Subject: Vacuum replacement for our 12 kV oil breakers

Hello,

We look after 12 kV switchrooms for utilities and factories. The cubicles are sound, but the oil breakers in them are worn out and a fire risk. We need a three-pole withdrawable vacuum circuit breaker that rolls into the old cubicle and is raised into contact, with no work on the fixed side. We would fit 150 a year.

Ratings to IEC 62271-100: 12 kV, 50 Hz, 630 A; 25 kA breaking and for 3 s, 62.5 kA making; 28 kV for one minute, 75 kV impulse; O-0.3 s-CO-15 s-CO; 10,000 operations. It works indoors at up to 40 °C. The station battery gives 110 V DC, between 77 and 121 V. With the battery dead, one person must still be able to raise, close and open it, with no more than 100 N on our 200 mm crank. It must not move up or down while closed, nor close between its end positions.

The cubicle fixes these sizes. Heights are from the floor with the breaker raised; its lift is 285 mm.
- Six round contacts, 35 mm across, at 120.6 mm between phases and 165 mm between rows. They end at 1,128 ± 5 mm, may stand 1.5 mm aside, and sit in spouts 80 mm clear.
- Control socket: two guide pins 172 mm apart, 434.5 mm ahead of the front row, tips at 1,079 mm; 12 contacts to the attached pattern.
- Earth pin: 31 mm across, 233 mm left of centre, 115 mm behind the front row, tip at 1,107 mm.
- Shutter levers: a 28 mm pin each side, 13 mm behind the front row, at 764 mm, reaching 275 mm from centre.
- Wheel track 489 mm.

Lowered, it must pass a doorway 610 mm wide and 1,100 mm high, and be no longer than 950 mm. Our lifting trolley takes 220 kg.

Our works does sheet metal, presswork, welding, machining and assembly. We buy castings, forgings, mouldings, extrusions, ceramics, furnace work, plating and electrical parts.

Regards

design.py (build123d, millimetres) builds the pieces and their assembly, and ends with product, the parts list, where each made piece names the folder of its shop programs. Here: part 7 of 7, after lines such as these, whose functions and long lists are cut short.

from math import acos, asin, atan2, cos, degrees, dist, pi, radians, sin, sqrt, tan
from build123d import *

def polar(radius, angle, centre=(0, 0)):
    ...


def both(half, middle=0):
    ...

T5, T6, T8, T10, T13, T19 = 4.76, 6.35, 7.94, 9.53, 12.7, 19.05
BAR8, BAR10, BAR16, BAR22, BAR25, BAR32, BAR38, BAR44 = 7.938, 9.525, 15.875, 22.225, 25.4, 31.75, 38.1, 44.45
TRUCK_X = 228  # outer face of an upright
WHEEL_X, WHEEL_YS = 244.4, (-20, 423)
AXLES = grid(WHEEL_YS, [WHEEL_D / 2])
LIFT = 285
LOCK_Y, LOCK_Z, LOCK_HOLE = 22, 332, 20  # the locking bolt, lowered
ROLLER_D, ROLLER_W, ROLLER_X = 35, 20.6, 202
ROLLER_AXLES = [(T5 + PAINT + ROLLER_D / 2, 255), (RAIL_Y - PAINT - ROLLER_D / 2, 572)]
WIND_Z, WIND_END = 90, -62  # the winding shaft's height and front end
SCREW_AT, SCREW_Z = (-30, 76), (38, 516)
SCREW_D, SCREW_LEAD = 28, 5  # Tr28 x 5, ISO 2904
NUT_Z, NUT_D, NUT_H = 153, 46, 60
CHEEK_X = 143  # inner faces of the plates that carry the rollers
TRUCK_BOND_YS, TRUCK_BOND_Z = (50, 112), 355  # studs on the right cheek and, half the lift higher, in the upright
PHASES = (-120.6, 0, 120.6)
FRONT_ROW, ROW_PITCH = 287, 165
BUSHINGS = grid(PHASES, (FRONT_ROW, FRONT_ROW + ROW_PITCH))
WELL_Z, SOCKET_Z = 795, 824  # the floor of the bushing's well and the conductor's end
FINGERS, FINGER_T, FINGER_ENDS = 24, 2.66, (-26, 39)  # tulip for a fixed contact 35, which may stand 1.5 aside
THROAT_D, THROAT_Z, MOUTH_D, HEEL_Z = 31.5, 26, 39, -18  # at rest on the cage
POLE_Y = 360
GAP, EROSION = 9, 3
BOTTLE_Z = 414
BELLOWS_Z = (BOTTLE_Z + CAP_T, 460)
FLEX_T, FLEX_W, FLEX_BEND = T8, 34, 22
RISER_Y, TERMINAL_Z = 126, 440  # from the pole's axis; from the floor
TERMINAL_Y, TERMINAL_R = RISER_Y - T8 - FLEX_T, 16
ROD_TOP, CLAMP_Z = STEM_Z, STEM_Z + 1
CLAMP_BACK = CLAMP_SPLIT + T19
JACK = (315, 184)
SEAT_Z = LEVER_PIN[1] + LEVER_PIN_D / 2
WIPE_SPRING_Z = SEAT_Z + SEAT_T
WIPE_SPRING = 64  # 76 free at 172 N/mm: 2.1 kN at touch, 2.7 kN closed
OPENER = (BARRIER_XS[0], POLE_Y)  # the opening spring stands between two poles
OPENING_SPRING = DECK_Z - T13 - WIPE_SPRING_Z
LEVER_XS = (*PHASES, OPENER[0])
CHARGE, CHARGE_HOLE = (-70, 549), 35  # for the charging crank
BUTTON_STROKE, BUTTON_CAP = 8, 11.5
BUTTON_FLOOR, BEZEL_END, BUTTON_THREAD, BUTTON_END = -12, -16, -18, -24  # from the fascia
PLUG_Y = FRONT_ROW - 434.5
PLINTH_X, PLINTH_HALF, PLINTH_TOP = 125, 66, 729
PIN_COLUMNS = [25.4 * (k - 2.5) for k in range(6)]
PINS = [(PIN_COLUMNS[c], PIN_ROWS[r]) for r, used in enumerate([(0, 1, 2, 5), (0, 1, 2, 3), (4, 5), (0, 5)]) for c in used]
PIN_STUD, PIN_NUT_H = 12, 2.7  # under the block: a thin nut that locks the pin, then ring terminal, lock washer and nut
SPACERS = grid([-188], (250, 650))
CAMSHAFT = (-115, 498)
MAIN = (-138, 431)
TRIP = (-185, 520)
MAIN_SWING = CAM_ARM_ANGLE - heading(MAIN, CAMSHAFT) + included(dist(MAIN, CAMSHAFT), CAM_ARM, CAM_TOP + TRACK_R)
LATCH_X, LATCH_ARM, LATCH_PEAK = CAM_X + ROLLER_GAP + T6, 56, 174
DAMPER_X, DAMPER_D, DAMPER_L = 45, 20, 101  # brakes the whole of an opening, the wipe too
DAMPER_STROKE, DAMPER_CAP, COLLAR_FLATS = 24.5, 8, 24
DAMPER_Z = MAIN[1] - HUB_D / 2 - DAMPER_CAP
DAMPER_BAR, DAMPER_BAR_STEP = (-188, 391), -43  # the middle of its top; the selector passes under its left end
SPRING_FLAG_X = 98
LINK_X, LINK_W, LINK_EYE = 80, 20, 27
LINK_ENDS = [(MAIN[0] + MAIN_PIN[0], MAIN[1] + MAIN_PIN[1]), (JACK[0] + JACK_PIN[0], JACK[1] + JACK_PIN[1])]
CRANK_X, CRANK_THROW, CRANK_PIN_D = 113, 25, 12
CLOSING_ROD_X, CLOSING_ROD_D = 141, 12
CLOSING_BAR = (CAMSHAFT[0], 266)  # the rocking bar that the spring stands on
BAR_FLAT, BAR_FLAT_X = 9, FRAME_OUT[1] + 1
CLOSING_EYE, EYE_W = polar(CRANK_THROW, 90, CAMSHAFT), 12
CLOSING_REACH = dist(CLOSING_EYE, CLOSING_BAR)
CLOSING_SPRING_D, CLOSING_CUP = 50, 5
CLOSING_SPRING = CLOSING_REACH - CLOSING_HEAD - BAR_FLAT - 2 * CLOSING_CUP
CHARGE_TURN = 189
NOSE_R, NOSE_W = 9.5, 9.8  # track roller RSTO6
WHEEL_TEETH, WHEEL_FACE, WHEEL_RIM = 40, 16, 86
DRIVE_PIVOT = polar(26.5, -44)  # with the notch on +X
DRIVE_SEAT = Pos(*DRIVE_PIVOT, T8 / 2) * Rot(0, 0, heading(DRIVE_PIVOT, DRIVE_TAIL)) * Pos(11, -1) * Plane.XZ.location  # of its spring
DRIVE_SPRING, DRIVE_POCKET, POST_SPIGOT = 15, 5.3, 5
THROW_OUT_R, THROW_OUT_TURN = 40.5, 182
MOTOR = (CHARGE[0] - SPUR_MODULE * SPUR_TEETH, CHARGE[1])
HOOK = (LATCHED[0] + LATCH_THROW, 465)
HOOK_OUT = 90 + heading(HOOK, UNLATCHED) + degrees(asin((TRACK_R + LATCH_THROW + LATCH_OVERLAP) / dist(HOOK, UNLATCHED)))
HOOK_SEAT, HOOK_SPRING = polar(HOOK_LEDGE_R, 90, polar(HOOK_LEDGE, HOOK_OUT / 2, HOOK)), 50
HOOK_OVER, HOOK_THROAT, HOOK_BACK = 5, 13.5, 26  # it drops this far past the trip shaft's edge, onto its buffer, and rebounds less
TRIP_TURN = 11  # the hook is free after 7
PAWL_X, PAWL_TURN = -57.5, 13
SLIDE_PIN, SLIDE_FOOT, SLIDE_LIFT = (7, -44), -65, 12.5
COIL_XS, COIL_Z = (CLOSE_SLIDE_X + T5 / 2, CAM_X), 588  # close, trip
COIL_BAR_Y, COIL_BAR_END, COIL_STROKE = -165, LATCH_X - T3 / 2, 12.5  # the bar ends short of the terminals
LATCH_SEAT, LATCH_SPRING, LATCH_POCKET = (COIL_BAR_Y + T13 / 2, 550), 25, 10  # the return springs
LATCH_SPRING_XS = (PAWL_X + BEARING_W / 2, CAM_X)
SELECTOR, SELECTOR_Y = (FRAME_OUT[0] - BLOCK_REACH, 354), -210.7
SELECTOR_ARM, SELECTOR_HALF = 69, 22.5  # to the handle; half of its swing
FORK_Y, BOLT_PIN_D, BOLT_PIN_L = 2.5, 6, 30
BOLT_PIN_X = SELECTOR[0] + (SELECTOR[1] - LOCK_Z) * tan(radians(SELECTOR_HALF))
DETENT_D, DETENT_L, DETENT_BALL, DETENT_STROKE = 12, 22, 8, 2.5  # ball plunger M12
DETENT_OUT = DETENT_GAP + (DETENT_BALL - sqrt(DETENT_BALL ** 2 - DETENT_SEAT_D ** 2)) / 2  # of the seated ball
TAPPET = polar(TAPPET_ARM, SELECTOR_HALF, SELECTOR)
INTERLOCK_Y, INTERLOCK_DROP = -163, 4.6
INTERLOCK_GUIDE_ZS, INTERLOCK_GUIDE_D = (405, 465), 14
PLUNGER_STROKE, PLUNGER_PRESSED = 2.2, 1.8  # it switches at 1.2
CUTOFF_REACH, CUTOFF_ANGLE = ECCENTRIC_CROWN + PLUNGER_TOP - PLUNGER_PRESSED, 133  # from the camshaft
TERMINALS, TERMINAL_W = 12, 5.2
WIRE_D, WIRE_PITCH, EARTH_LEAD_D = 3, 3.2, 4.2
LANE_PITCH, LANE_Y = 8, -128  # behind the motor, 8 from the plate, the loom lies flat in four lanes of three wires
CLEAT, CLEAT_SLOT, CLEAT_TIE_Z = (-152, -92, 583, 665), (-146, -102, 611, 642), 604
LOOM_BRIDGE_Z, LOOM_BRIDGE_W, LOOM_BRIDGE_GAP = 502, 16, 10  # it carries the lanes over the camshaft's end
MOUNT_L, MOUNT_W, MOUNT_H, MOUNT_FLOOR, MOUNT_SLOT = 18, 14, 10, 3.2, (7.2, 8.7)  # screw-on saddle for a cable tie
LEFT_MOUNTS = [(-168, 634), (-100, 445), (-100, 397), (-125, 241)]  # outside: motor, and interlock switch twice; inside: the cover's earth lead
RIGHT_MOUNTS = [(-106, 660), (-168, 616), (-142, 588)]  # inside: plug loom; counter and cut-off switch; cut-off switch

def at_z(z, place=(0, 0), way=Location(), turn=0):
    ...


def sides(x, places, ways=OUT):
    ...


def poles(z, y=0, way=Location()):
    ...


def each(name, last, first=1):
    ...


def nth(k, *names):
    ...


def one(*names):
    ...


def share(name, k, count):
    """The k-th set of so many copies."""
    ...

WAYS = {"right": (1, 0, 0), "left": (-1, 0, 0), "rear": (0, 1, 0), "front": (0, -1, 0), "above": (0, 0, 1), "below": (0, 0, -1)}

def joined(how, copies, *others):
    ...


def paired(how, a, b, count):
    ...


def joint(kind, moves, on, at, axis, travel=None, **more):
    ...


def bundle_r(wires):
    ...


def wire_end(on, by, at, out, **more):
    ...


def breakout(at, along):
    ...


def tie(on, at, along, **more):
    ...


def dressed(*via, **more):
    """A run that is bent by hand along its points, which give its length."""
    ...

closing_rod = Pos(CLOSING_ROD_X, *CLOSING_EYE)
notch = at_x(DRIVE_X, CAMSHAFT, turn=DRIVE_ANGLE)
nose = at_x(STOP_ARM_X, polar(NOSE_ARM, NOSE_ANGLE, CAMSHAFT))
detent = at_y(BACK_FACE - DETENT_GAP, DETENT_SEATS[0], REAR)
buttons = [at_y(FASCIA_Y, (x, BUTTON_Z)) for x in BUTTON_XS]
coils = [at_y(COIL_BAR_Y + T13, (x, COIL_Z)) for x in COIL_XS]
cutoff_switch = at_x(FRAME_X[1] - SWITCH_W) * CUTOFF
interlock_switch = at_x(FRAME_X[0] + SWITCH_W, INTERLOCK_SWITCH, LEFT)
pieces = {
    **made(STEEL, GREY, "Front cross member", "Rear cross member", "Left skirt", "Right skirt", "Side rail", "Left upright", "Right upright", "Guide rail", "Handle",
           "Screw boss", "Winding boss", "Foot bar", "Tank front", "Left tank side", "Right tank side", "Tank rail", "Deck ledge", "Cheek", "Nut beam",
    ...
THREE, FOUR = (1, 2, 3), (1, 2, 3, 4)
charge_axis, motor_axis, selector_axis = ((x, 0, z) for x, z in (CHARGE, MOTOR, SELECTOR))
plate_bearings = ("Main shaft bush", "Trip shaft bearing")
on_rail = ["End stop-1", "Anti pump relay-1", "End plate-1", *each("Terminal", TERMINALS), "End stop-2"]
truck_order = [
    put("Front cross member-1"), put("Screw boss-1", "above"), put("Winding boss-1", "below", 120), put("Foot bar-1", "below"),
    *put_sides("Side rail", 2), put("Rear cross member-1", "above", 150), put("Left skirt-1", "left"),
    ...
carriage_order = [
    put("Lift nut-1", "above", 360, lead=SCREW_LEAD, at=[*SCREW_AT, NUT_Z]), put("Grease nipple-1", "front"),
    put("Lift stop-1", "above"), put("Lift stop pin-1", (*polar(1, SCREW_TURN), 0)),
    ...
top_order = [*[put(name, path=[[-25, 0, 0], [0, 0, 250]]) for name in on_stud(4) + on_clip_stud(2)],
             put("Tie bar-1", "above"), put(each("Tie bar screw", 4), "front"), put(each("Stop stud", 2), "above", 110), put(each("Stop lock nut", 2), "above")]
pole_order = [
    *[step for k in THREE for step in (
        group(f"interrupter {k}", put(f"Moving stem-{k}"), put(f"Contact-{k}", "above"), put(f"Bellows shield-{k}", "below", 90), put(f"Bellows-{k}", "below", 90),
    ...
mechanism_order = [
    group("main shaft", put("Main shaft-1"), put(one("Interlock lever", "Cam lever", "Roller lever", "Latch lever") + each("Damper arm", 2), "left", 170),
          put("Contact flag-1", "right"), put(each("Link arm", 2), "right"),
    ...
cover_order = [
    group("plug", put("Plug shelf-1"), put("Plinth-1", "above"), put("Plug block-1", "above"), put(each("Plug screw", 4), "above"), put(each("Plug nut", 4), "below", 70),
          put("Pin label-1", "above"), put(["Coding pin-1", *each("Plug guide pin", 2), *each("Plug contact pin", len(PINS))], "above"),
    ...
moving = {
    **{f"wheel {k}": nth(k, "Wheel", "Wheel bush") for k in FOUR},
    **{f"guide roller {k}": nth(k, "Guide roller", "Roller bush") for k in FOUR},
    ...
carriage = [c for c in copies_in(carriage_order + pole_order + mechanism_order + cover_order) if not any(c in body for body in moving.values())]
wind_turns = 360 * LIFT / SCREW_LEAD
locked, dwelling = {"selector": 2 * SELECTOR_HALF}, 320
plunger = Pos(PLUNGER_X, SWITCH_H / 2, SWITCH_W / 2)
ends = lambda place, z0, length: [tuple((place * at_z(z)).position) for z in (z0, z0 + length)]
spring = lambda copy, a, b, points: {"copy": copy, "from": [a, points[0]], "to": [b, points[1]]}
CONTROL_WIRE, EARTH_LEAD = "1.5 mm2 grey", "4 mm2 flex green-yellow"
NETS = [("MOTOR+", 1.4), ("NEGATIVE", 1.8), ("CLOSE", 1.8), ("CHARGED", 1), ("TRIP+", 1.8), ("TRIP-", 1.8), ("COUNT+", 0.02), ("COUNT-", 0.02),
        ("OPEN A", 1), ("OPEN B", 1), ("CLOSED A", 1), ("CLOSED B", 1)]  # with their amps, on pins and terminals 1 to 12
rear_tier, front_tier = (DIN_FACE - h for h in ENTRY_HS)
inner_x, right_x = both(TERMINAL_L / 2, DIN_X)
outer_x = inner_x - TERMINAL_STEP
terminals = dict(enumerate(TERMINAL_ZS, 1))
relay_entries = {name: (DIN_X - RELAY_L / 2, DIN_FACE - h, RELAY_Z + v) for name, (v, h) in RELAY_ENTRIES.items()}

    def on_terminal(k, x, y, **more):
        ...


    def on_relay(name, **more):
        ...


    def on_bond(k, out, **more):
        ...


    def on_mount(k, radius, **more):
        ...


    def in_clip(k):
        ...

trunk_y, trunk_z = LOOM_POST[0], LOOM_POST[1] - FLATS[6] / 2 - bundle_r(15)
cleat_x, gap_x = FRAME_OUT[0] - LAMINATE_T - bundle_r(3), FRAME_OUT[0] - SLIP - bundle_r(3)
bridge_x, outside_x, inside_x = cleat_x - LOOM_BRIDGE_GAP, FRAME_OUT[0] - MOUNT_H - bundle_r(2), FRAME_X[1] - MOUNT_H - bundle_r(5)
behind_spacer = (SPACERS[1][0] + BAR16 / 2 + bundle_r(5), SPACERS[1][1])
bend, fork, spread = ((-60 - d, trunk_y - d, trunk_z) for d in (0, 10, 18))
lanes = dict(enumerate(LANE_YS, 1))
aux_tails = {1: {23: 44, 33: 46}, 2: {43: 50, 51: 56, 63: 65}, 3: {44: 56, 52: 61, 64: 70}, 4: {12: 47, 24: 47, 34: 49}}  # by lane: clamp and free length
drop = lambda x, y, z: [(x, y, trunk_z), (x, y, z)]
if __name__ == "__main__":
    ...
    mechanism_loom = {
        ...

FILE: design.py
        "runs": [
            # To the terminals and the relay
            *[dressed("post", *drop(outer_x - 14 - WIRE_PITCH * (7 - k), rear_tier, terminals[k]), f"X{k}") for k in range(1, 8)],
            *[["post", length, f"X{k}"] for k, length in enumerate((55, 54, 53, 52, 53), 8)], ["post", 90, (-5, front_tier, trunk_z), "X4 front"],
            *[dressed("post", *drop(x, *relay_entries[name][1:]), f"relay {name}") for name, x in (("A1", -14), ("12", -14 - WIRE_PITCH))], ["relay A1", 50, "relay 14"],
            # To the coils and the motor
            dressed("post", bend, "fork"), ["fork", 36, "closing coil"], ["fork", 66, (-42, -93, 615), "trip coil"],
            dressed("fork", spread, (-90, LANE_Y, LEFT_MOUNTS[0][1]), (outside_x, LANE_Y - 8, LEFT_MOUNTS[0][1]), "motor tie"), ["motor tie", 60, "motor"],
            # Along the upper spacer to the counter and the cut-off switch
            dressed("fork", spread, (-74, -125, 642), (-74, *behind_spacer), "spacer 1", cover="ties"), dressed("spacer 1", "spacer 2", cover="ties"),
            dressed("spacer 2", (65, *behind_spacer), (inside_x, RIGHT_MOUNTS[1][0], 636), "right 1", cover="ties"), ["right 1", 75, "counter"],
            dressed("right 1", (inside_x, RIGHT_MOUNTS[1][0], RIGHT_MOUNTS[2][1]), "right 2"),
            *[["right 2", length, f"cutoff {name}"] for name, length in (("NO", 40), ("NC", 45), ("COM", 35))],
            # Through the cleat and down behind the motor to the auxiliary switch
            *[dressed("fork", spread, (WIRE_PITCH * k - 94, y, trunk_z), (cleat_x, y, trunk_z), f"cleat {k}") for k, y in lanes.items()],
            *[dressed(f"cleat {k}", (cleat_x, y, CLEAT[2] - 3), *[(gap_x, y, z) for z in both(-13, MOTOR[1])], (bridge_x, y, LOOM_BRIDGE_Z + 14), f"bridge {k}") for k, y in lanes.items()],
            *[[f"bridge {k}", length, f"aux {clamp}"] for k, tails in aux_tails.items() for clamp, length in tails.items()],
            # On through the lower window to the interlock switch
            ["bridge 1", 62, "left 1"], ["left 1", 52, "aux 11"], dressed("left 1", "left 2", cover="sleeve"),
            dressed("left 2", (outside_x, LEFT_MOUNTS[2][0], 378), (-98, -106, 346), "window", cover="sleeve"), ["window", 35, "interlock NO"], ["window", 52, "interlock COM"]],
        "wires": [[net, *(p if "." in p else f"{p}.1" for p in (a, b)), CONTROL_WIRE, amps] for net, a, b, amps in [
            ("MOTOR+", "X1", "motor.1", 1.4), ("MOTOR-", "motor.2", "cutoff NC", 1.4), ("NEGATIVE", "cutoff COM", "X2", 1.8),
            ("CLOSE", "X3", "aux 23", 0.01), ("PUMP", "aux 24", "relay A1", 0.01), ("PUMP", "relay 14", "relay A1", 0.01),  # A1 takes both in a twin ferrule
            ("CLOSE 1", "relay 12", "interlock COM", 1.8), ("CLOSE 2", "interlock NO", "aux 11", 1.8), ("CLOSE 3", "aux 12", "closing coil.1", 1.8),
            ("CHARGED", "closing coil.2", "X4", 1.8), ("CHARGED", "X4 front", "cutoff NO", 1.8),
            ("TRIP+", "X5", "aux 33", 1.8), ("TRIP 1", "aux 34", "trip coil.1", 1.8), ("TRIP-", "trip coil.2", "X6", 1.8),
            ("COUNT+", "X7", "aux 43", 0.02), ("COUNT 1", "aux 44", "counter.1", 0.02), ("COUNT-", "counter.2", "X8", 0.02),
            ("OPEN A", "X9", "aux 51", 1), ("OPEN B", "aux 52", "X10", 1), ("CLOSED A", "X11", "aux 63", 1), ("CLOSED B", "aux 64", "X12", 1)]]}
    relay_links = [{
        "name": f"Relay link {name}", "after": "End stop-2",
        "ends": {f"X{k} front": on_terminal(k, inner_x, front_tier), f"relay {name}": on_relay(name)},
        "runs": [[f"X{k} front", length, f"relay {name}"]],
        "wires": [[NETS[k - 1][0], f"X{k} front.1", f"relay {name}.1", CONTROL_WIRE, amps]]} for k, name, length, amps in ((2, "A2", 56, 0.01), (3, "11", 72, 1.8))]

    # The plug is wired upside down on the bench; its loom comes down the right plate and combs out into the terminals' right-hand clamps
    plug_on = {"after": "Shelf screw-1"}
    last_tie, plate_tie = on_mount(9, bundle_r(7)), on_mount(5, bundle_r(TERMINALS), **plug_on)
    comb = plate_tie["at"][:2]
    slope = [Vector(last_tie["at"]) + (20, 0, 0), Vector(*comb, 684)]
    combs = {TERMINALS: "plate", **{k: f"comb {k}" for k in (9, 6, 3)}}  # three wires leave at each
    gathers = dict(zip(PIN_COLUMNS, ("block 1", "block 2", "block 3", "slope", "slope", "slope")))
    leans = dict(zip(PIN_COLUMNS, (1, 1, 1, 1, 0, -1)))  # the rings point between the pins, toward the middle of the block
    pin_tails = (55, 52, 55, 75, 38, 38, 38, 70, 52, 45, 52, 40)
    plug_loom = {
        "name": "Plug loom", "after": "Pin nut-1",
        "ends": {**{f"pin {k}": wire_end(f"Plug contact pin-{k}", "ring M5", (x, PLUG_Y + y, PLINTH_TOP - PIN_NUT_H), (leans[x], -y / abs(y), 0), row=WAYS["below"])
                    for k, (x, y) in enumerate(PINS, 1)},
                 **{f"X{k} right": on_terminal(k, right_x, rear_tier, **plug_on) for k in terminals}},
        "holds": {"block 1": on_mount(8, bundle_r(3)), "block 2": breakout((0, PLUG_Y, PLINTH_TOP - MOUNT_H - bundle_r(5)), "right"), "block 3": last_tie,
                  "slope": breakout(tuple((slope[0] + slope[1]) / 2), tuple(slope[1] - slope[0])),
                  **{name: plate_tie if k == TERMINALS else breakout((*comb, terminals[k] + 12), "below") for k, name in combs.items()}},
        "runs": [*[[f"pin {k}", length, gathers[x]] for k, ((x, _), length) in enumerate(zip(PINS, pin_tails), 1)],
                 dressed("block 1", "block 2", "block 3", tuple(slope[0]), "slope", tuple(slope[1]), *combs.values()),
                 *[dressed(name, (*comb, terminals[k]), (comb[0], rear_tier, terminals[k]), f"X{k} right") for top, name in combs.items() for k in range(top, top - 3, -1)]],
        "wires": [[net, f"pin {k}.1", f"X{k} right.1", CONTROL_WIRE, amps] for k, (net, amps) in enumerate(NETS, 1)]}

    # The cover's lead is made off while the cover stands on the ground in front; its slack then lies on the cover's floor, under the mechanism
    under_spacer = (SPACERS[0][0], SPACERS[0][1] - (BAR16 + EARTH_LEAD_D) / 2)
    cover_earth = {
        "name": "Cover earth lead", "after": "Shelf screw-1",
        "ends": {"back plate": on_bond(1, "right"), "cover": on_bond(2, "below")},
        "holds": {"plate": on_mount(4, EARTH_LEAD_D / 2), "spacer": tie("Frame spacer-1", (-50, *under_spacer), "right"), "clip": in_clip(3)},
        "runs": [["back plate", 95, "plate", 85, "spacer", 380, (60, -150, 200), "clip", 45, "cover"]],
        "wires": [["PE", "back plate.1", "cover.1", EARTH_LEAD]]}
    # The truck's lead hangs between cheek and upright in a loop that rolls with the lift, with 40 of straight leg left at either end of it
    truck_earth = {
        "name": "Truck earth lead", "after": "Bond stud-1",
        "ends": {"cheek": on_bond(3, "below"), "upright": on_bond(4, "below", after="Lift nut screw-1")},
        "holds": {f"clip {k}": in_clip(k) for k in (1, 2)},
        "runs": [dressed("cheek", "clip 1"), ["clip 1", 365, ((CHEEK_X + TRUCK_X) / 2, sum(TRUCK_BOND_YS) / 2, 230), "clip 2"], dressed("clip 2", "upright")],
        "wires": [["PE", "cheek.1", "upright.1", EARTH_LEAD]]}

    product = {
        "name": "Retrofit withdrawable vacuum circuit breaker, 12 kV 630 A",
        "yearly": 150,
        "pieces": pieces,
        "bodies": {"truck": [], "carriage": carriage, **moving},
        "joins": [
            # MIG fillet welds
            *joined("weld", [*one("Screw boss", "Winding boss", "Foot bar", "Left upright", "Right upright"), *each("Side rail", 2)], "Front cross member-1"),
            *joined("weld", each("Side rail", 2), "Rear cross member-1"),
            *[j for k, side in ((1, "Left"), (2, "Right")) for j in (
                *joined("weld", [f"Side rail-{k}", f"{side} upright-1"], f"{side} skirt-1"), *joined("weld", nth(k, "Guide rail", "Handle"), f"{side} upright-1"),
                *joined("weld", ["Tank front-1", *each("Tank rail", 2), f"Deck ledge-{k}", *share("Tray lug", k, 2)], f"{side} tank side-1"))],
            *joined("weld", each("Cheek", 2), *one("Tank front", "Nut beam", "Back plate"), *each("Roller axle", 2)),
            ["Nut beam-1", "Tank front-1", "weld"], ["Bolt guide-1", "Cheek-1", "weld"], *joined("weld", "Bolt web-1", "Bolt guide-1", *each("Cheek", 2)),
            ["Top rail-1", "Back plate-1", "weld"], ["Earth lug-1", "Left tank side-1", "weld"],
            *paired("weld", "Shutter pin", "Shutter plate", 2), ["Link stud-1", "Drive link-1", "weld"],
            *joined("weld", each("Pole lever", 8) + each("Jack arm", 2), "Jack shaft-1"),
            *joined("weld", one("Cam lever", "Roller lever", "Latch lever", "Interlock lever") + each("Damper arm", 2) + each("Link arm", 2), "Main shaft-1"),
            *joined("weld", each("Latch cheek", 2), "Damper bar-1"),
            # TIG welds
            *paired("weld", "Flexible connector", "Stem clamp", 3), ["Contact flag-1", "Link arm-1", "weld"], ["Plinth-1", "Plug shelf-1", "weld"],
            *joined("weld", each("Tray post", 4), "Tray-1"), *joined("weld", ["Cover floor-1", *each("Padlock ear", 2)], "Cover-1"),
            *joined("weld", one("Selector handle", "Selector shaft", "Tappet pin", "Close block"), "Selector plate-1"),
            # Projection welds
            *joined("weld", each("Ramp nut", 2), "Right skirt-1"), *joined("weld", [*each("Hatch nut", 12), "Earth block nut-1"], "Lid-1"),
            *joined("weld", each("Cover nut", 4), "Back plate-1"), ["Lid nut-8", "Tank front-1", "weld"], ["Lid nut-7", "Tank rail-1", "weld"],
            *[j for k, side in ((1, "Left"), (2, "Right")) for j in (
                *joined("weld", share("Lid nut", k, 3) + share("Rear cover nut", k, 3), f"{side} tank side-1"), *joined("weld", share("Deck nut", k, 2), f"Deck ledge-{k}"))],
            # Stud welds
            *[[f"Bond stud-{k}", plate, "weld"] for k, plate in enumerate(one("Back plate", "Cover") + ["Cheek-2", "Right upright-1"], 1)],
            *[[f"Clip stud-{k}", plate, "weld"] for k, plate in enumerate(["Cheek-2", *one("Right upright", "Cover floor")], 1)],
            # The interrupters are brazed shut in a vacuum furnace. Each bellows is also brazed at its moving end, to its shield
            *paired("braze", "Ceramic", "End cap", 6), *paired("braze", "Contact", "Moving stem", 3), *paired("braze", "Bellows shield", "Moving stem", 3),
            *paired("braze", "Bellows", "End cap", 3),
            *[j for k in THREE for j in (*joined("braze", f"Vapour shield-{k}", f"Ceramic-{k}", f"Ceramic-{k + 3}"), [f"Getter-{k}", f"End cap-{k + 3}", "braze"],
                                         *joined("braze", [f"End cap-{k + 3}", f"Fixed contact-{k}"], f"Fixed stem-{k}"))],
            *paired("overmould", "Push rod", "Rod stud", 3), *paired("overmould", "Push rod", "Rod spindle", 3),
            *[j for k in THREE for j in joined("overmould", f"Pole support-{k}", f"Terminal insert-{k}", *share("Pole insert", k, 4))],
            *[j for k in range(1, 7) for j in joined("overmould", f"Bushing-{k}", f"Bushing conductor-{k}", *share("Bushing insert", k, 4))],
            *paired("press", "Wheel bush", "Wheel", 4), *paired("press", "Roller bush", "Guide roller", 4),
            *paired("press", "Jack bush", "Jack bracket", 2),
            ["Block bush-1", "Bearing block-1", "press"], ["Rear block bush-1", "Bearing block-2", "press"], ["Block bush-2", "Selector block-1", "press"],
            *paired("press", "Pole boot", "Joint washer", 3), *[[f"Joint cap-{k}", f"Joint washer-{k + 3}", "press"] for k in range(1, 7)], *paired("press", "Riser cap", "Riser washer", 3),
            ["Lift bush-1", "Screw boss-1", "press"], ["Lift bush-2", "Winding boss-1", "press"], ["Foot bush-1", "Foot bar-1", "press"],
            *joined("press", one(*plate_bearings, "One way clutch", "Throw out pin", "Damper bar dowel") + each("Interlock guide", 2), "Left mechanism plate-1"),
            *joined("press", nth(2, *plate_bearings, "Damper bar dowel") + one("Shaft bearing", "Flag stop pin"), "Right mechanism plate-1"),
            *joined("press", each("Damper bar dowel", 2), "Damper bar-1"), *joined("press", one("Drive pawl pin", "Drive spring post"), "Worm wheel-1"),
            *joined("press", "Roller pin-1", "Cam lever-1", "Roller lever-1"), *joined("press", "Roller pin-2", "Roller lever-1", "Latch lever-1"),
            *joined("press", "Roller pin-3", *each("Damper arm", 2)),
            *paired("press", "Block dowel", "Bearing block", 2), *joined("press", each("Block dowel", 2), "Left mechanism plate-1"),
            *paired("press", "Lever pin", "Pole lever", 8), ["One way clutch inner ring-1", "Camshaft-1", "press"], ["Crank bearing-1", "Closing rod-1", "press"],

            *[j for k, under in enumerate(each("Jack bracket", 2) + each("Deck ledge", 2), 1) for j in joined("press", f"Deck dowel-{k}", "Deck-1", under)],
            *joined("press", one("Latch spring pin", "Pawl bearing", "Close slide pin"), "Closing pawl-1"), ["Latch spring pin-2", "Trip lever-1", "press"],
            *joined("press", one("Hook bush", "Hook spring pin"), "Trip hook-1"),
            ["Nose pin-1", "Stop arm-1", "press"], ["Crank pin-1", "Spring crank-1", "press"], ["Locking bolt pin-1", "Locking bolt-1", "press"],
            ["Coding pin-1", "Plug block-1", "press"],
            *[j for pin_copy, hub, shaft in [
                ("Mitre gear pin-1", "Mitre gear-1", "Winding shaft-1"), ("Mitre gear pin-2", "Mitre gear-2", "Lift screw-1"), ("Lift stop pin-1", "Lift stop-1", "Lift screw-1"),
                ("Spur gear pin-1", "Spur gear-1", "Worm shaft-1"), ("Spur gear pin-2", "Spur gear-2", "Charging motor shaft-1"),
                ("Camshaft pin-1", "Stop arm-1", "Camshaft-1"), ("Camshaft pin-2", "Closing cam-1", "Camshaft-1"), ("Camshaft pin-3", "Spring crank-1", "Camshaft-1"),
                ("Camshaft pin-4", "Flywheel-1", "Camshaft-1"), ("Eccentric pin-1", "Eccentric-1", "Camshaft-1"),
                ("Trip shaft pin-1", "Trip arm-1", "Trip shaft-1"), ("Trip shaft pin-2", "Trip lever-1", "Trip shaft-1"),
                ("Fork pin-1", "Bolt fork-1", "Selector shaft-1"), ("Detent pin-1", "Detent arm-1", "Selector shaft-1")] for j in joined("press", pin_copy, hub, shaft)],
            *joined("snap", on_rail, "Terminal rail-1"), ["Hook buffer-1", "Trip hook-1", "snap"],
            *[j for k in range(1, 7) for j in joined("snap", share("Garter spring", k, 2) + share("Throat garter spring", k, 2), *share("Tulip contact", k, FINGERS))],
            *paired("snap", "Wheel circlip", "Wheel pin", 4), *paired("snap", "Link circlip", "Link pin", 2), *joined("snap", each("Pawl circlip", 2), "Trip shaft-1"),
            *[[f"{ring} circlip-1", f"{shaft}-1", "snap"] for ring, shaft in [
                ("Lift screw", "Lift screw"), ("Flag", "Main shaft"), ("Crank", "Crank pin"), ("Spring bar", "Closing spring bar"), ("Selector", "Selector shaft"), ("Hook", "Hook pin")]],
            *paired("glue", "Stem guide", "End cap", 3), *paired("glue", "Bushing sleeve", "Bushing", 6), *joined("glue", each("Phase barrier", 2), *each("Barrier comb", 2)),
            *joined("glue", one("Fascia tape", "Instruction plate", "Warning plate"), "Fascia-1"), *joined("glue", each("Position label", 2), "Left upright-1"),
            *joined("glue", [*each("Window pane", 2), "Crank cup-1", "Fascia tape-1"], "Cover-1"), ["Pin label-1", "Plug block-1", "glue"],
            ["Rating plate-1", "Plinth-1", "glue"], ["Winding label-1", "Front cross member-1", "glue"], ["Rear liner-1", "Rear cover-1", "glue"],
            *paired("glue", "Side liner", "Backing plate", 2), *paired("glue", "Liner angle", "Side liner", 2), *joined("glue", "Lid liner-1", *each("Bushing", 6)),
            *joined("glue", each("Liner angle", 4, 3), "Rear liner-1"), *paired("glue", "Deck bush", "Pole support", 3),
            ["Flag label-1", "Contact flag-1", "glue"], ["Flag label-2", "Spring flag-1", "glue"],
            ["Detent body-1", "Detent arm-1", "glue"],  # set flush, with thread lock
        ],
        "joints": [
            *[joint("hinge", f"wheel {k}", "truck", p.position, "right") for k, p in enumerate(sides(WHEEL_X, AXLES), 1)],
            joint("hinge", "winding shaft", "truck", (*SCREW_AT, WIND_Z), "rear", [0, wind_turns]),
            joint("hinge", "lift screw", "truck", (*SCREW_AT, WIND_Z), "below"),
            joint("slide", "carriage", "truck", (*SCREW_AT, NUT_Z), "above", [0, LIFT], name="lift"),
            *[joint("hinge", f"guide roller {k}", "carriage", p.position, "right") for k, p in enumerate(sides(ROLLER_X + 10, ROLLER_AXLES), 1)],
            # It goes down only at either end of the lift, and its bolt then locks the lift
            joint("hinge", "selector", "carriage", selector_axis, "rear", [0, 2 * SELECTOR_HALF], holds_by=one("Detent ball", "Back plate")),
            joint("slide", "detent", "selector", detent.position, "front", [DETENT_OUT - DETENT_STROKE, DETENT_OUT]),
            joint("slide", "locking bolt", "carriage", (BOLT_PIN_X, LOCK_Y, LOCK_Z), "left", [0, 2 * (BOLT_PIN_X - SELECTOR[0])]),
            joint("slide", "interlock rod", "carriage", (TAPPET[0], INTERLOCK_Y, INTERLOCK_GUIDE_ZS[0]), "below", [0, INTERLOCK_DROP]),
            joint("hinge", "worm", "carriage", charge_axis, "rear"),
            joint("hinge", "motor", "carriage", motor_axis, "rear"),
            # The wheel takes the camshaft along by its pawl; with the spring charged it runs on alone
            joint("hinge", "worm wheel", "carriage", (CHARGE[0], *CAMSHAFT), "right", after={"camshaft": CHARGE_TURN}),
            joint("hinge", "drive pawl", "worm wheel", (notch * at_z(T8 / 2, DRIVE_PIVOT)).position, "left", [0, 25]),
            # It charges at any time. Closing needs the selector down and the close button or coil
            joint("hinge", "camshaft", "carriage", (0, *CAMSHAFT), "right", after={**locked, "close button": BUTTON_STROKE}),
            joint("hinge", "nose roller", "camshaft", (nose * at_z(-NOSE_W / 2)).position, "right"),
            joint("hinge", "closing bar", "carriage", (0, *CLOSING_BAR), "right", [-7, 7]),
            joint("slide", "closing rod", "closing bar", (CLOSING_ROD_X, *CLOSING_BAR), "below", [0, 2 * CRANK_THROW]),
            joint("hinge", "main shaft", "carriage", (0, *MAIN), "left", [0, MAIN_SWING], holds_by=["Trip hook-1", "Track roller-2"]),
            joint("hinge", "jack shaft", "carriage", (0, *JACK), "right", [0, 19]),
            joint("hinge", "drive link", "jack shaft", (LINK_X, *LINK_ENDS[1]), "left", [-0.5, 20]),
            *[joint("slide", f"spring seat {k}", "carriage", (x, POLE_Y, SEAT_Z), "above", [0, 15]) for k, x in enumerate(LEVER_XS, 1)],
            *[joint("slide", f"contact {k}", "carriage", (x, POLE_Y, BOTTLE_Z), "above", [0, GAP]) for k, x in enumerate(PHASES, 1)],
            joint("slide", "damper", "carriage", (DAMPER_X, DAMPER_BAR[0], DAMPER_Z), "above", [0, DAMPER_STROKE]),
            joint("hinge", "spring flag", "carriage", (SPRING_FLAG_X, *MAIN), "right", [-2, 22]),
            joint("slide", "cutoff switch", "carriage", (cutoff_switch * plunger).position, (0, *polar(1, CUTOFF_ANGLE)), [0, PLUNGER_STROKE]),
            joint("slide", "interlock switch", "carriage", (interlock_switch * plunger).position, "below", [0, PLUNGER_STROKE]),
            # Its spring turns it back once the selector is down and the hook is in; open button and trip coil turn it on again
            joint("hinge", "trip shaft", "carriage", (0, *TRIP), "right", [-TRIP_TURN, 0], after={**locked, "camshaft": dwelling}),
            joint("hinge", "trip hook", "carriage", (LATCH_X, *HOOK), "right", [-HOOK_OUT - HOOK_OVER, 1]),
            joint("hinge", "closing pawl", "carriage", (LATCH_SPRING_XS[0], *TRIP), "right", [0, PAWL_TURN]),
            joint("slide", "close slide", "closing pawl", (COIL_XS[0], *TRIP), "above", [0, SLIDE_LIFT - 0.5]),
            joint("slide", "closing coil", "carriage", coils[0].position, "front", [0, COIL_STROKE], after=locked),
            joint("slide", "trip coil", "carriage", coils[1].position, "front", [0, COIL_STROKE]),
            joint("slide", "close button", "carriage", buttons[0].position, "rear", [0, BUTTON_STROKE], after=locked),
            joint("slide", "open button", "carriage", buttons[1].position, "rear", [0, BUTTON_STROKE]),
        ],
        "stops": [
            {"joint": "lift", "at": 0, "between": one("Lift nut", "Lift screw")}, {"joint": "lift", "at": LIFT, "between": one("Lift nut", "Lift stop")},
            *[{"joint": f"contact {k}", "at": GAP, "between": [f"Contact-{k}", f"Fixed contact-{k}"]} for k in THREE],
            {"joint": "main shaft", "at": 0, "between": one("Damper arm", "Stop collar")},
            *[{"joint": "selector", "at": at, "between": one("Selector handle", "Cover")} for at in (0, 2 * SELECTOR_HALF)],
        ],
        "loops": [
            {"between": ["closing rod", "camshaft"], "at": (CLOSING_ROD_X, *CLOSING_EYE), "axis": WAYS["right"]},
            {"between": ["drive link", "main shaft"], "at": (LINK_X, *LINK_ENDS[0]), "axis": WAYS["right"]},
            {"between": ["selector", "locking bolt"], "type": "slot", "along": (sin(radians(SELECTOR_HALF)), 0, -cos(radians(SELECTOR_HALF))),
             "at": (BOLT_PIN_X, FORK_Y + T6 / 2, LOCK_Z), "axis": WAYS["rear"]},
        ],
        "couples": [
            {"follows": "lift screw", "drive": "winding shaft", "ratio": 1, "between": ["Mitre gear-2", "Mitre gear-1"]},
            {"follows": "lift", "drive": "lift screw", "ratio": SCREW_LEAD / 360, "between": one("Lift nut", "Lift screw")},
            *[{"follows": f"guide roller {k}", "drive": "lift", "friction": True, "between": [f"Guide roller-{k}", track]}
              for k, track in enumerate(("Left upright-1", "Guide rail-1", "Right upright-1", "Guide rail-2"), 1)],
            {"follows": "worm", "drive": "worm wheel", "ratio": WHEEL_TEETH, "between": one("Worm shaft", "Worm wheel")},
            {"follows": "motor", "drive": "worm", "ratio": -1, "between": ["Spur gear-2", "Spur gear-1"]},
        ],
        "followers": [
            {"joint": "detent", "between": one("Detent ball", "Back plate"), "toward": -1},
            {"joint": "interlock rod", "between": one("Interlock rod", "Tappet pin"), "toward": 1},
            {"joint": "drive pawl", "between": one("Drive pawl", "Camshaft", "Throw out pin"), "toward": -1},
            {"joint": "main shaft", "between": one("Track roller", "Closing cam"), "toward": -1},  # past the dwell it rests on the trip hook
            {"joint": "trip hook", "between": ["Trip hook-1", "Track roller-2"], "toward": -1},
            {"joint": "close slide", "between": one("Close slide", "Interlock lever"), "toward": -1},
            {"joint": "closing pawl", "between": one("Close slide", "Button pusher", "Close button", "Release solenoid plunger"), "toward": -1},
            *[{"joint": f"spring seat {k}", "between": [f"Spring seat-{k}", f"Lever pin-{2 * k}"], "toward": -1} for k in FOUR],
            *[{"joint": f"contact {k}", "between": nth(k, "Wipe washer", "Spring seat"), "toward": 1} for k in THREE],
            {"joint": "damper", "between": ["Damper rod-1", "Track roller-3"], "toward": 1},
            {"joint": "spring flag", "between": one("Spring flag", "Eccentric"), "toward": 1},
            {"joint": "cutoff switch", "between": one("Cutoff switch plunger", "Eccentric"), "toward": -1},
            {"joint": "interlock switch", "between": one("Interlock switch plunger", "Tappet pin"), "toward": -1},
        ],
        "springs": [
            spring("Closing spring-1", "closing bar", "closing rod", ends(closing_rod, BAR_FLAT + CLOSING_CUP - CLOSING_REACH, CLOSING_SPRING)),
            spring("Opening spring-1", "spring seat 4", "carriage", ends(Pos(*OPENER), WIPE_SPRING_Z, OPENING_SPRING)),
            *[spring(f"Contact spring-{k}", f"spring seat {k}", f"contact {k}", ends(p, WIPE_SPRING_Z, WIPE_SPRING)) for k, p in enumerate(poles(0), 1)],
            # Bellows and foil connectors only flex with the stem; the air's pressure pulls it shut
            *[spring(f"Bellows-{k}", "carriage", f"contact {k}", [(x, POLE_Y, z) for z in BELLOWS_Z]) for k, x in enumerate(PHASES, 1)],
            *[spring(f"Flexible connector-{k}", "carriage", f"contact {k}", [(x, POLE_Y + TERMINAL_Y + FLEX_T / 2, TERMINAL_Z), (x, POLE_Y + CLAMP_BACK, CLAMP_Z + FLEX_T / 2)])
              for k, x in enumerate(PHASES, 1)],
            *[spring(f"Latch spring-{k}", body, "carriage", ends(Pos(LATCH_SPRING_XS[k - 1], *LATCH_SEAT), 0, LATCH_SPRING)) for k, body in ((1, "closing pawl"), (2, "trip shaft"))],
            spring("Hook spring-1", "trip hook", "carriage", ends(Pos(LATCH_X, *HOOK_SEAT), 0, HOOK_SPRING)),
            spring("Drive pawl spring-1", "drive pawl", "worm wheel", ends(notch * DRIVE_SEAT, 0, DRIVE_SPRING)),
            *[spring(f"Button spring-{k}", "carriage", body, ends(buttons[k - 1], BUTTON_FLOOR, BUTTON_CAP - BUTTON_FLOOR)) for k, body in ((1, "close button"), (2, "open button"))],
        ],
        # One supply: 110 V DC from the station battery, fused 6 A in the cubicle. Plug pins 1 to 12 go to terminals X1 to X12.
        # 1, 2: charging motor, 1.4 A, and the cut-off switch's NC contact. Its common lies on 2, the negative.
        # 3: the close command, by the anti-pump relay's NC contact 11-12, the interlock switch (shut only with the selector down) and auxiliary contact 11-12
        #    to the closing coil, 1.8 A. Auxiliary contact 23-24 puts the relay's coil, 10 mA, across 3 and 2.
        #    A link from the relay's own NO contact, 14, to its coil, A1, then holds it in while the command lasts, whatever the breaker does.
        # 4: the closing coil's return, by the cut-off switch's NO contact, which is shut only with the spring charged; it is the charged signal too.
        # 5, 6: auxiliary contact 33-34 and trip coil, 1.8 A.
        # 7, 8: auxiliary contact 43-44 and counter, 20 mA.
        # 9 to 12: open and closed signals, up to 1 A, by auxiliary contacts 51-52 and 63-64.
        # Earth: from the earth pin by its block and lug to the tank, and by a lead each to cover and truck. The mechanism's frame, with motor and coils,
        # and the plug's shelf are earthed by their fixing screws. Those screws' seats and the studs are masked for the powder coat
        "harnesses": [truck_earth, mechanism_loom, *relay_links, plug_loom, cover_earth],
        "fills": [{"in": f"Ceramic-{k}", "of": "vacuum", "litres": 0.38} for k in THREE],
        "rolls": {"along": WAYS["rear"], "wheels": [[f"wheel {k}", f"Wheel-{k}"] for k in FOUR]},
        "drives": [
            # 2.5 N m x 40 x 0.4, with the worm's bearings. Charging takes 55 N m at the most, 30 on average; the wheel goes round once in 6 s
            {"joint": "worm wheel", "by": one("Charging motor case", "Charging motor shaft"), "rated": 40, "peak": 80, "speed": 60, "brake": False},
            *[{"joint": name, "by": nth(k, "Release solenoid case", "Release solenoid plunger"), "rated": 80, "peak": 80, "speed": 600, "brake": False}
              for k, name in ((1, "closing coil"), (2, "trip coil"))],
        ],
        "tools": [{"on": "Tulip cage-3", "at": [0, FRONT_ROW, SOCKET_Z + THROAT_Z], "payload_kg": 100}],  # the push of six contacts and the shutters
        "order": truck_order + carriage_order + top_order + pole_order + mechanism_order + cover_order,
        "show": [
            {"move": {"roll": 150}, "seconds": 0.8},
            {"move": {"winding shaft": wind_turns}, "seconds": 2.4},
            {"move": locked, "seconds": 0.5},
            {"move": {"worm wheel": THROW_OUT_TURN, "camshaft": THROW_OUT_TURN}, "seconds": 0.7},
            {"move": {"camshaft": CHARGE_TURN}, "seconds": 0.1},
            {"move": {"worm wheel": 205, "close button": BUTTON_STROKE, "closing coil": COIL_STROKE}, "seconds": 0.3},
            {"move": {"camshaft": dwelling}, "seconds": 0.4},
            {"move": {"close button": 0, "closing coil": 0, "trip shaft": -TRIP_TURN}, "seconds": 0.3},
            {"move": {"open button": BUTTON_STROKE, "trip coil": COIL_STROKE, "trip shaft": 0}, "seconds": 0.3},
            {"move": {"camshaft": 360}, "seconds": 0.4},
        ],
        "spec": {"grams": 185000,
                 "volts": 12000, "amps": 630, "hz": 50, "ka": 25, "bil_kv": 75, "watts_lost": 70, "cooling": "AN",
                 "ip": "IP20",  # of cover and tank; the plug-in contacts are dead whenever they can be reached
                 "loads": [{"joint": "winding shaft", "newton_metres": 11}, {"joint": "camshaft", "newton_metres": 55}],  # lifting and charging
                 "mates": [["Tulip contact-1", "tulip 35", [*BUSHINGS[0], SOCKET_Z + FINGER_ENDS[1]], WAYS["above"]], ["Terminal rail-1", "DIN rail"]],
                 "swap": {"pull": WAYS["front"], "grip": "Handle-1", "release": "selector", "live": False, "tools": True}},
    }
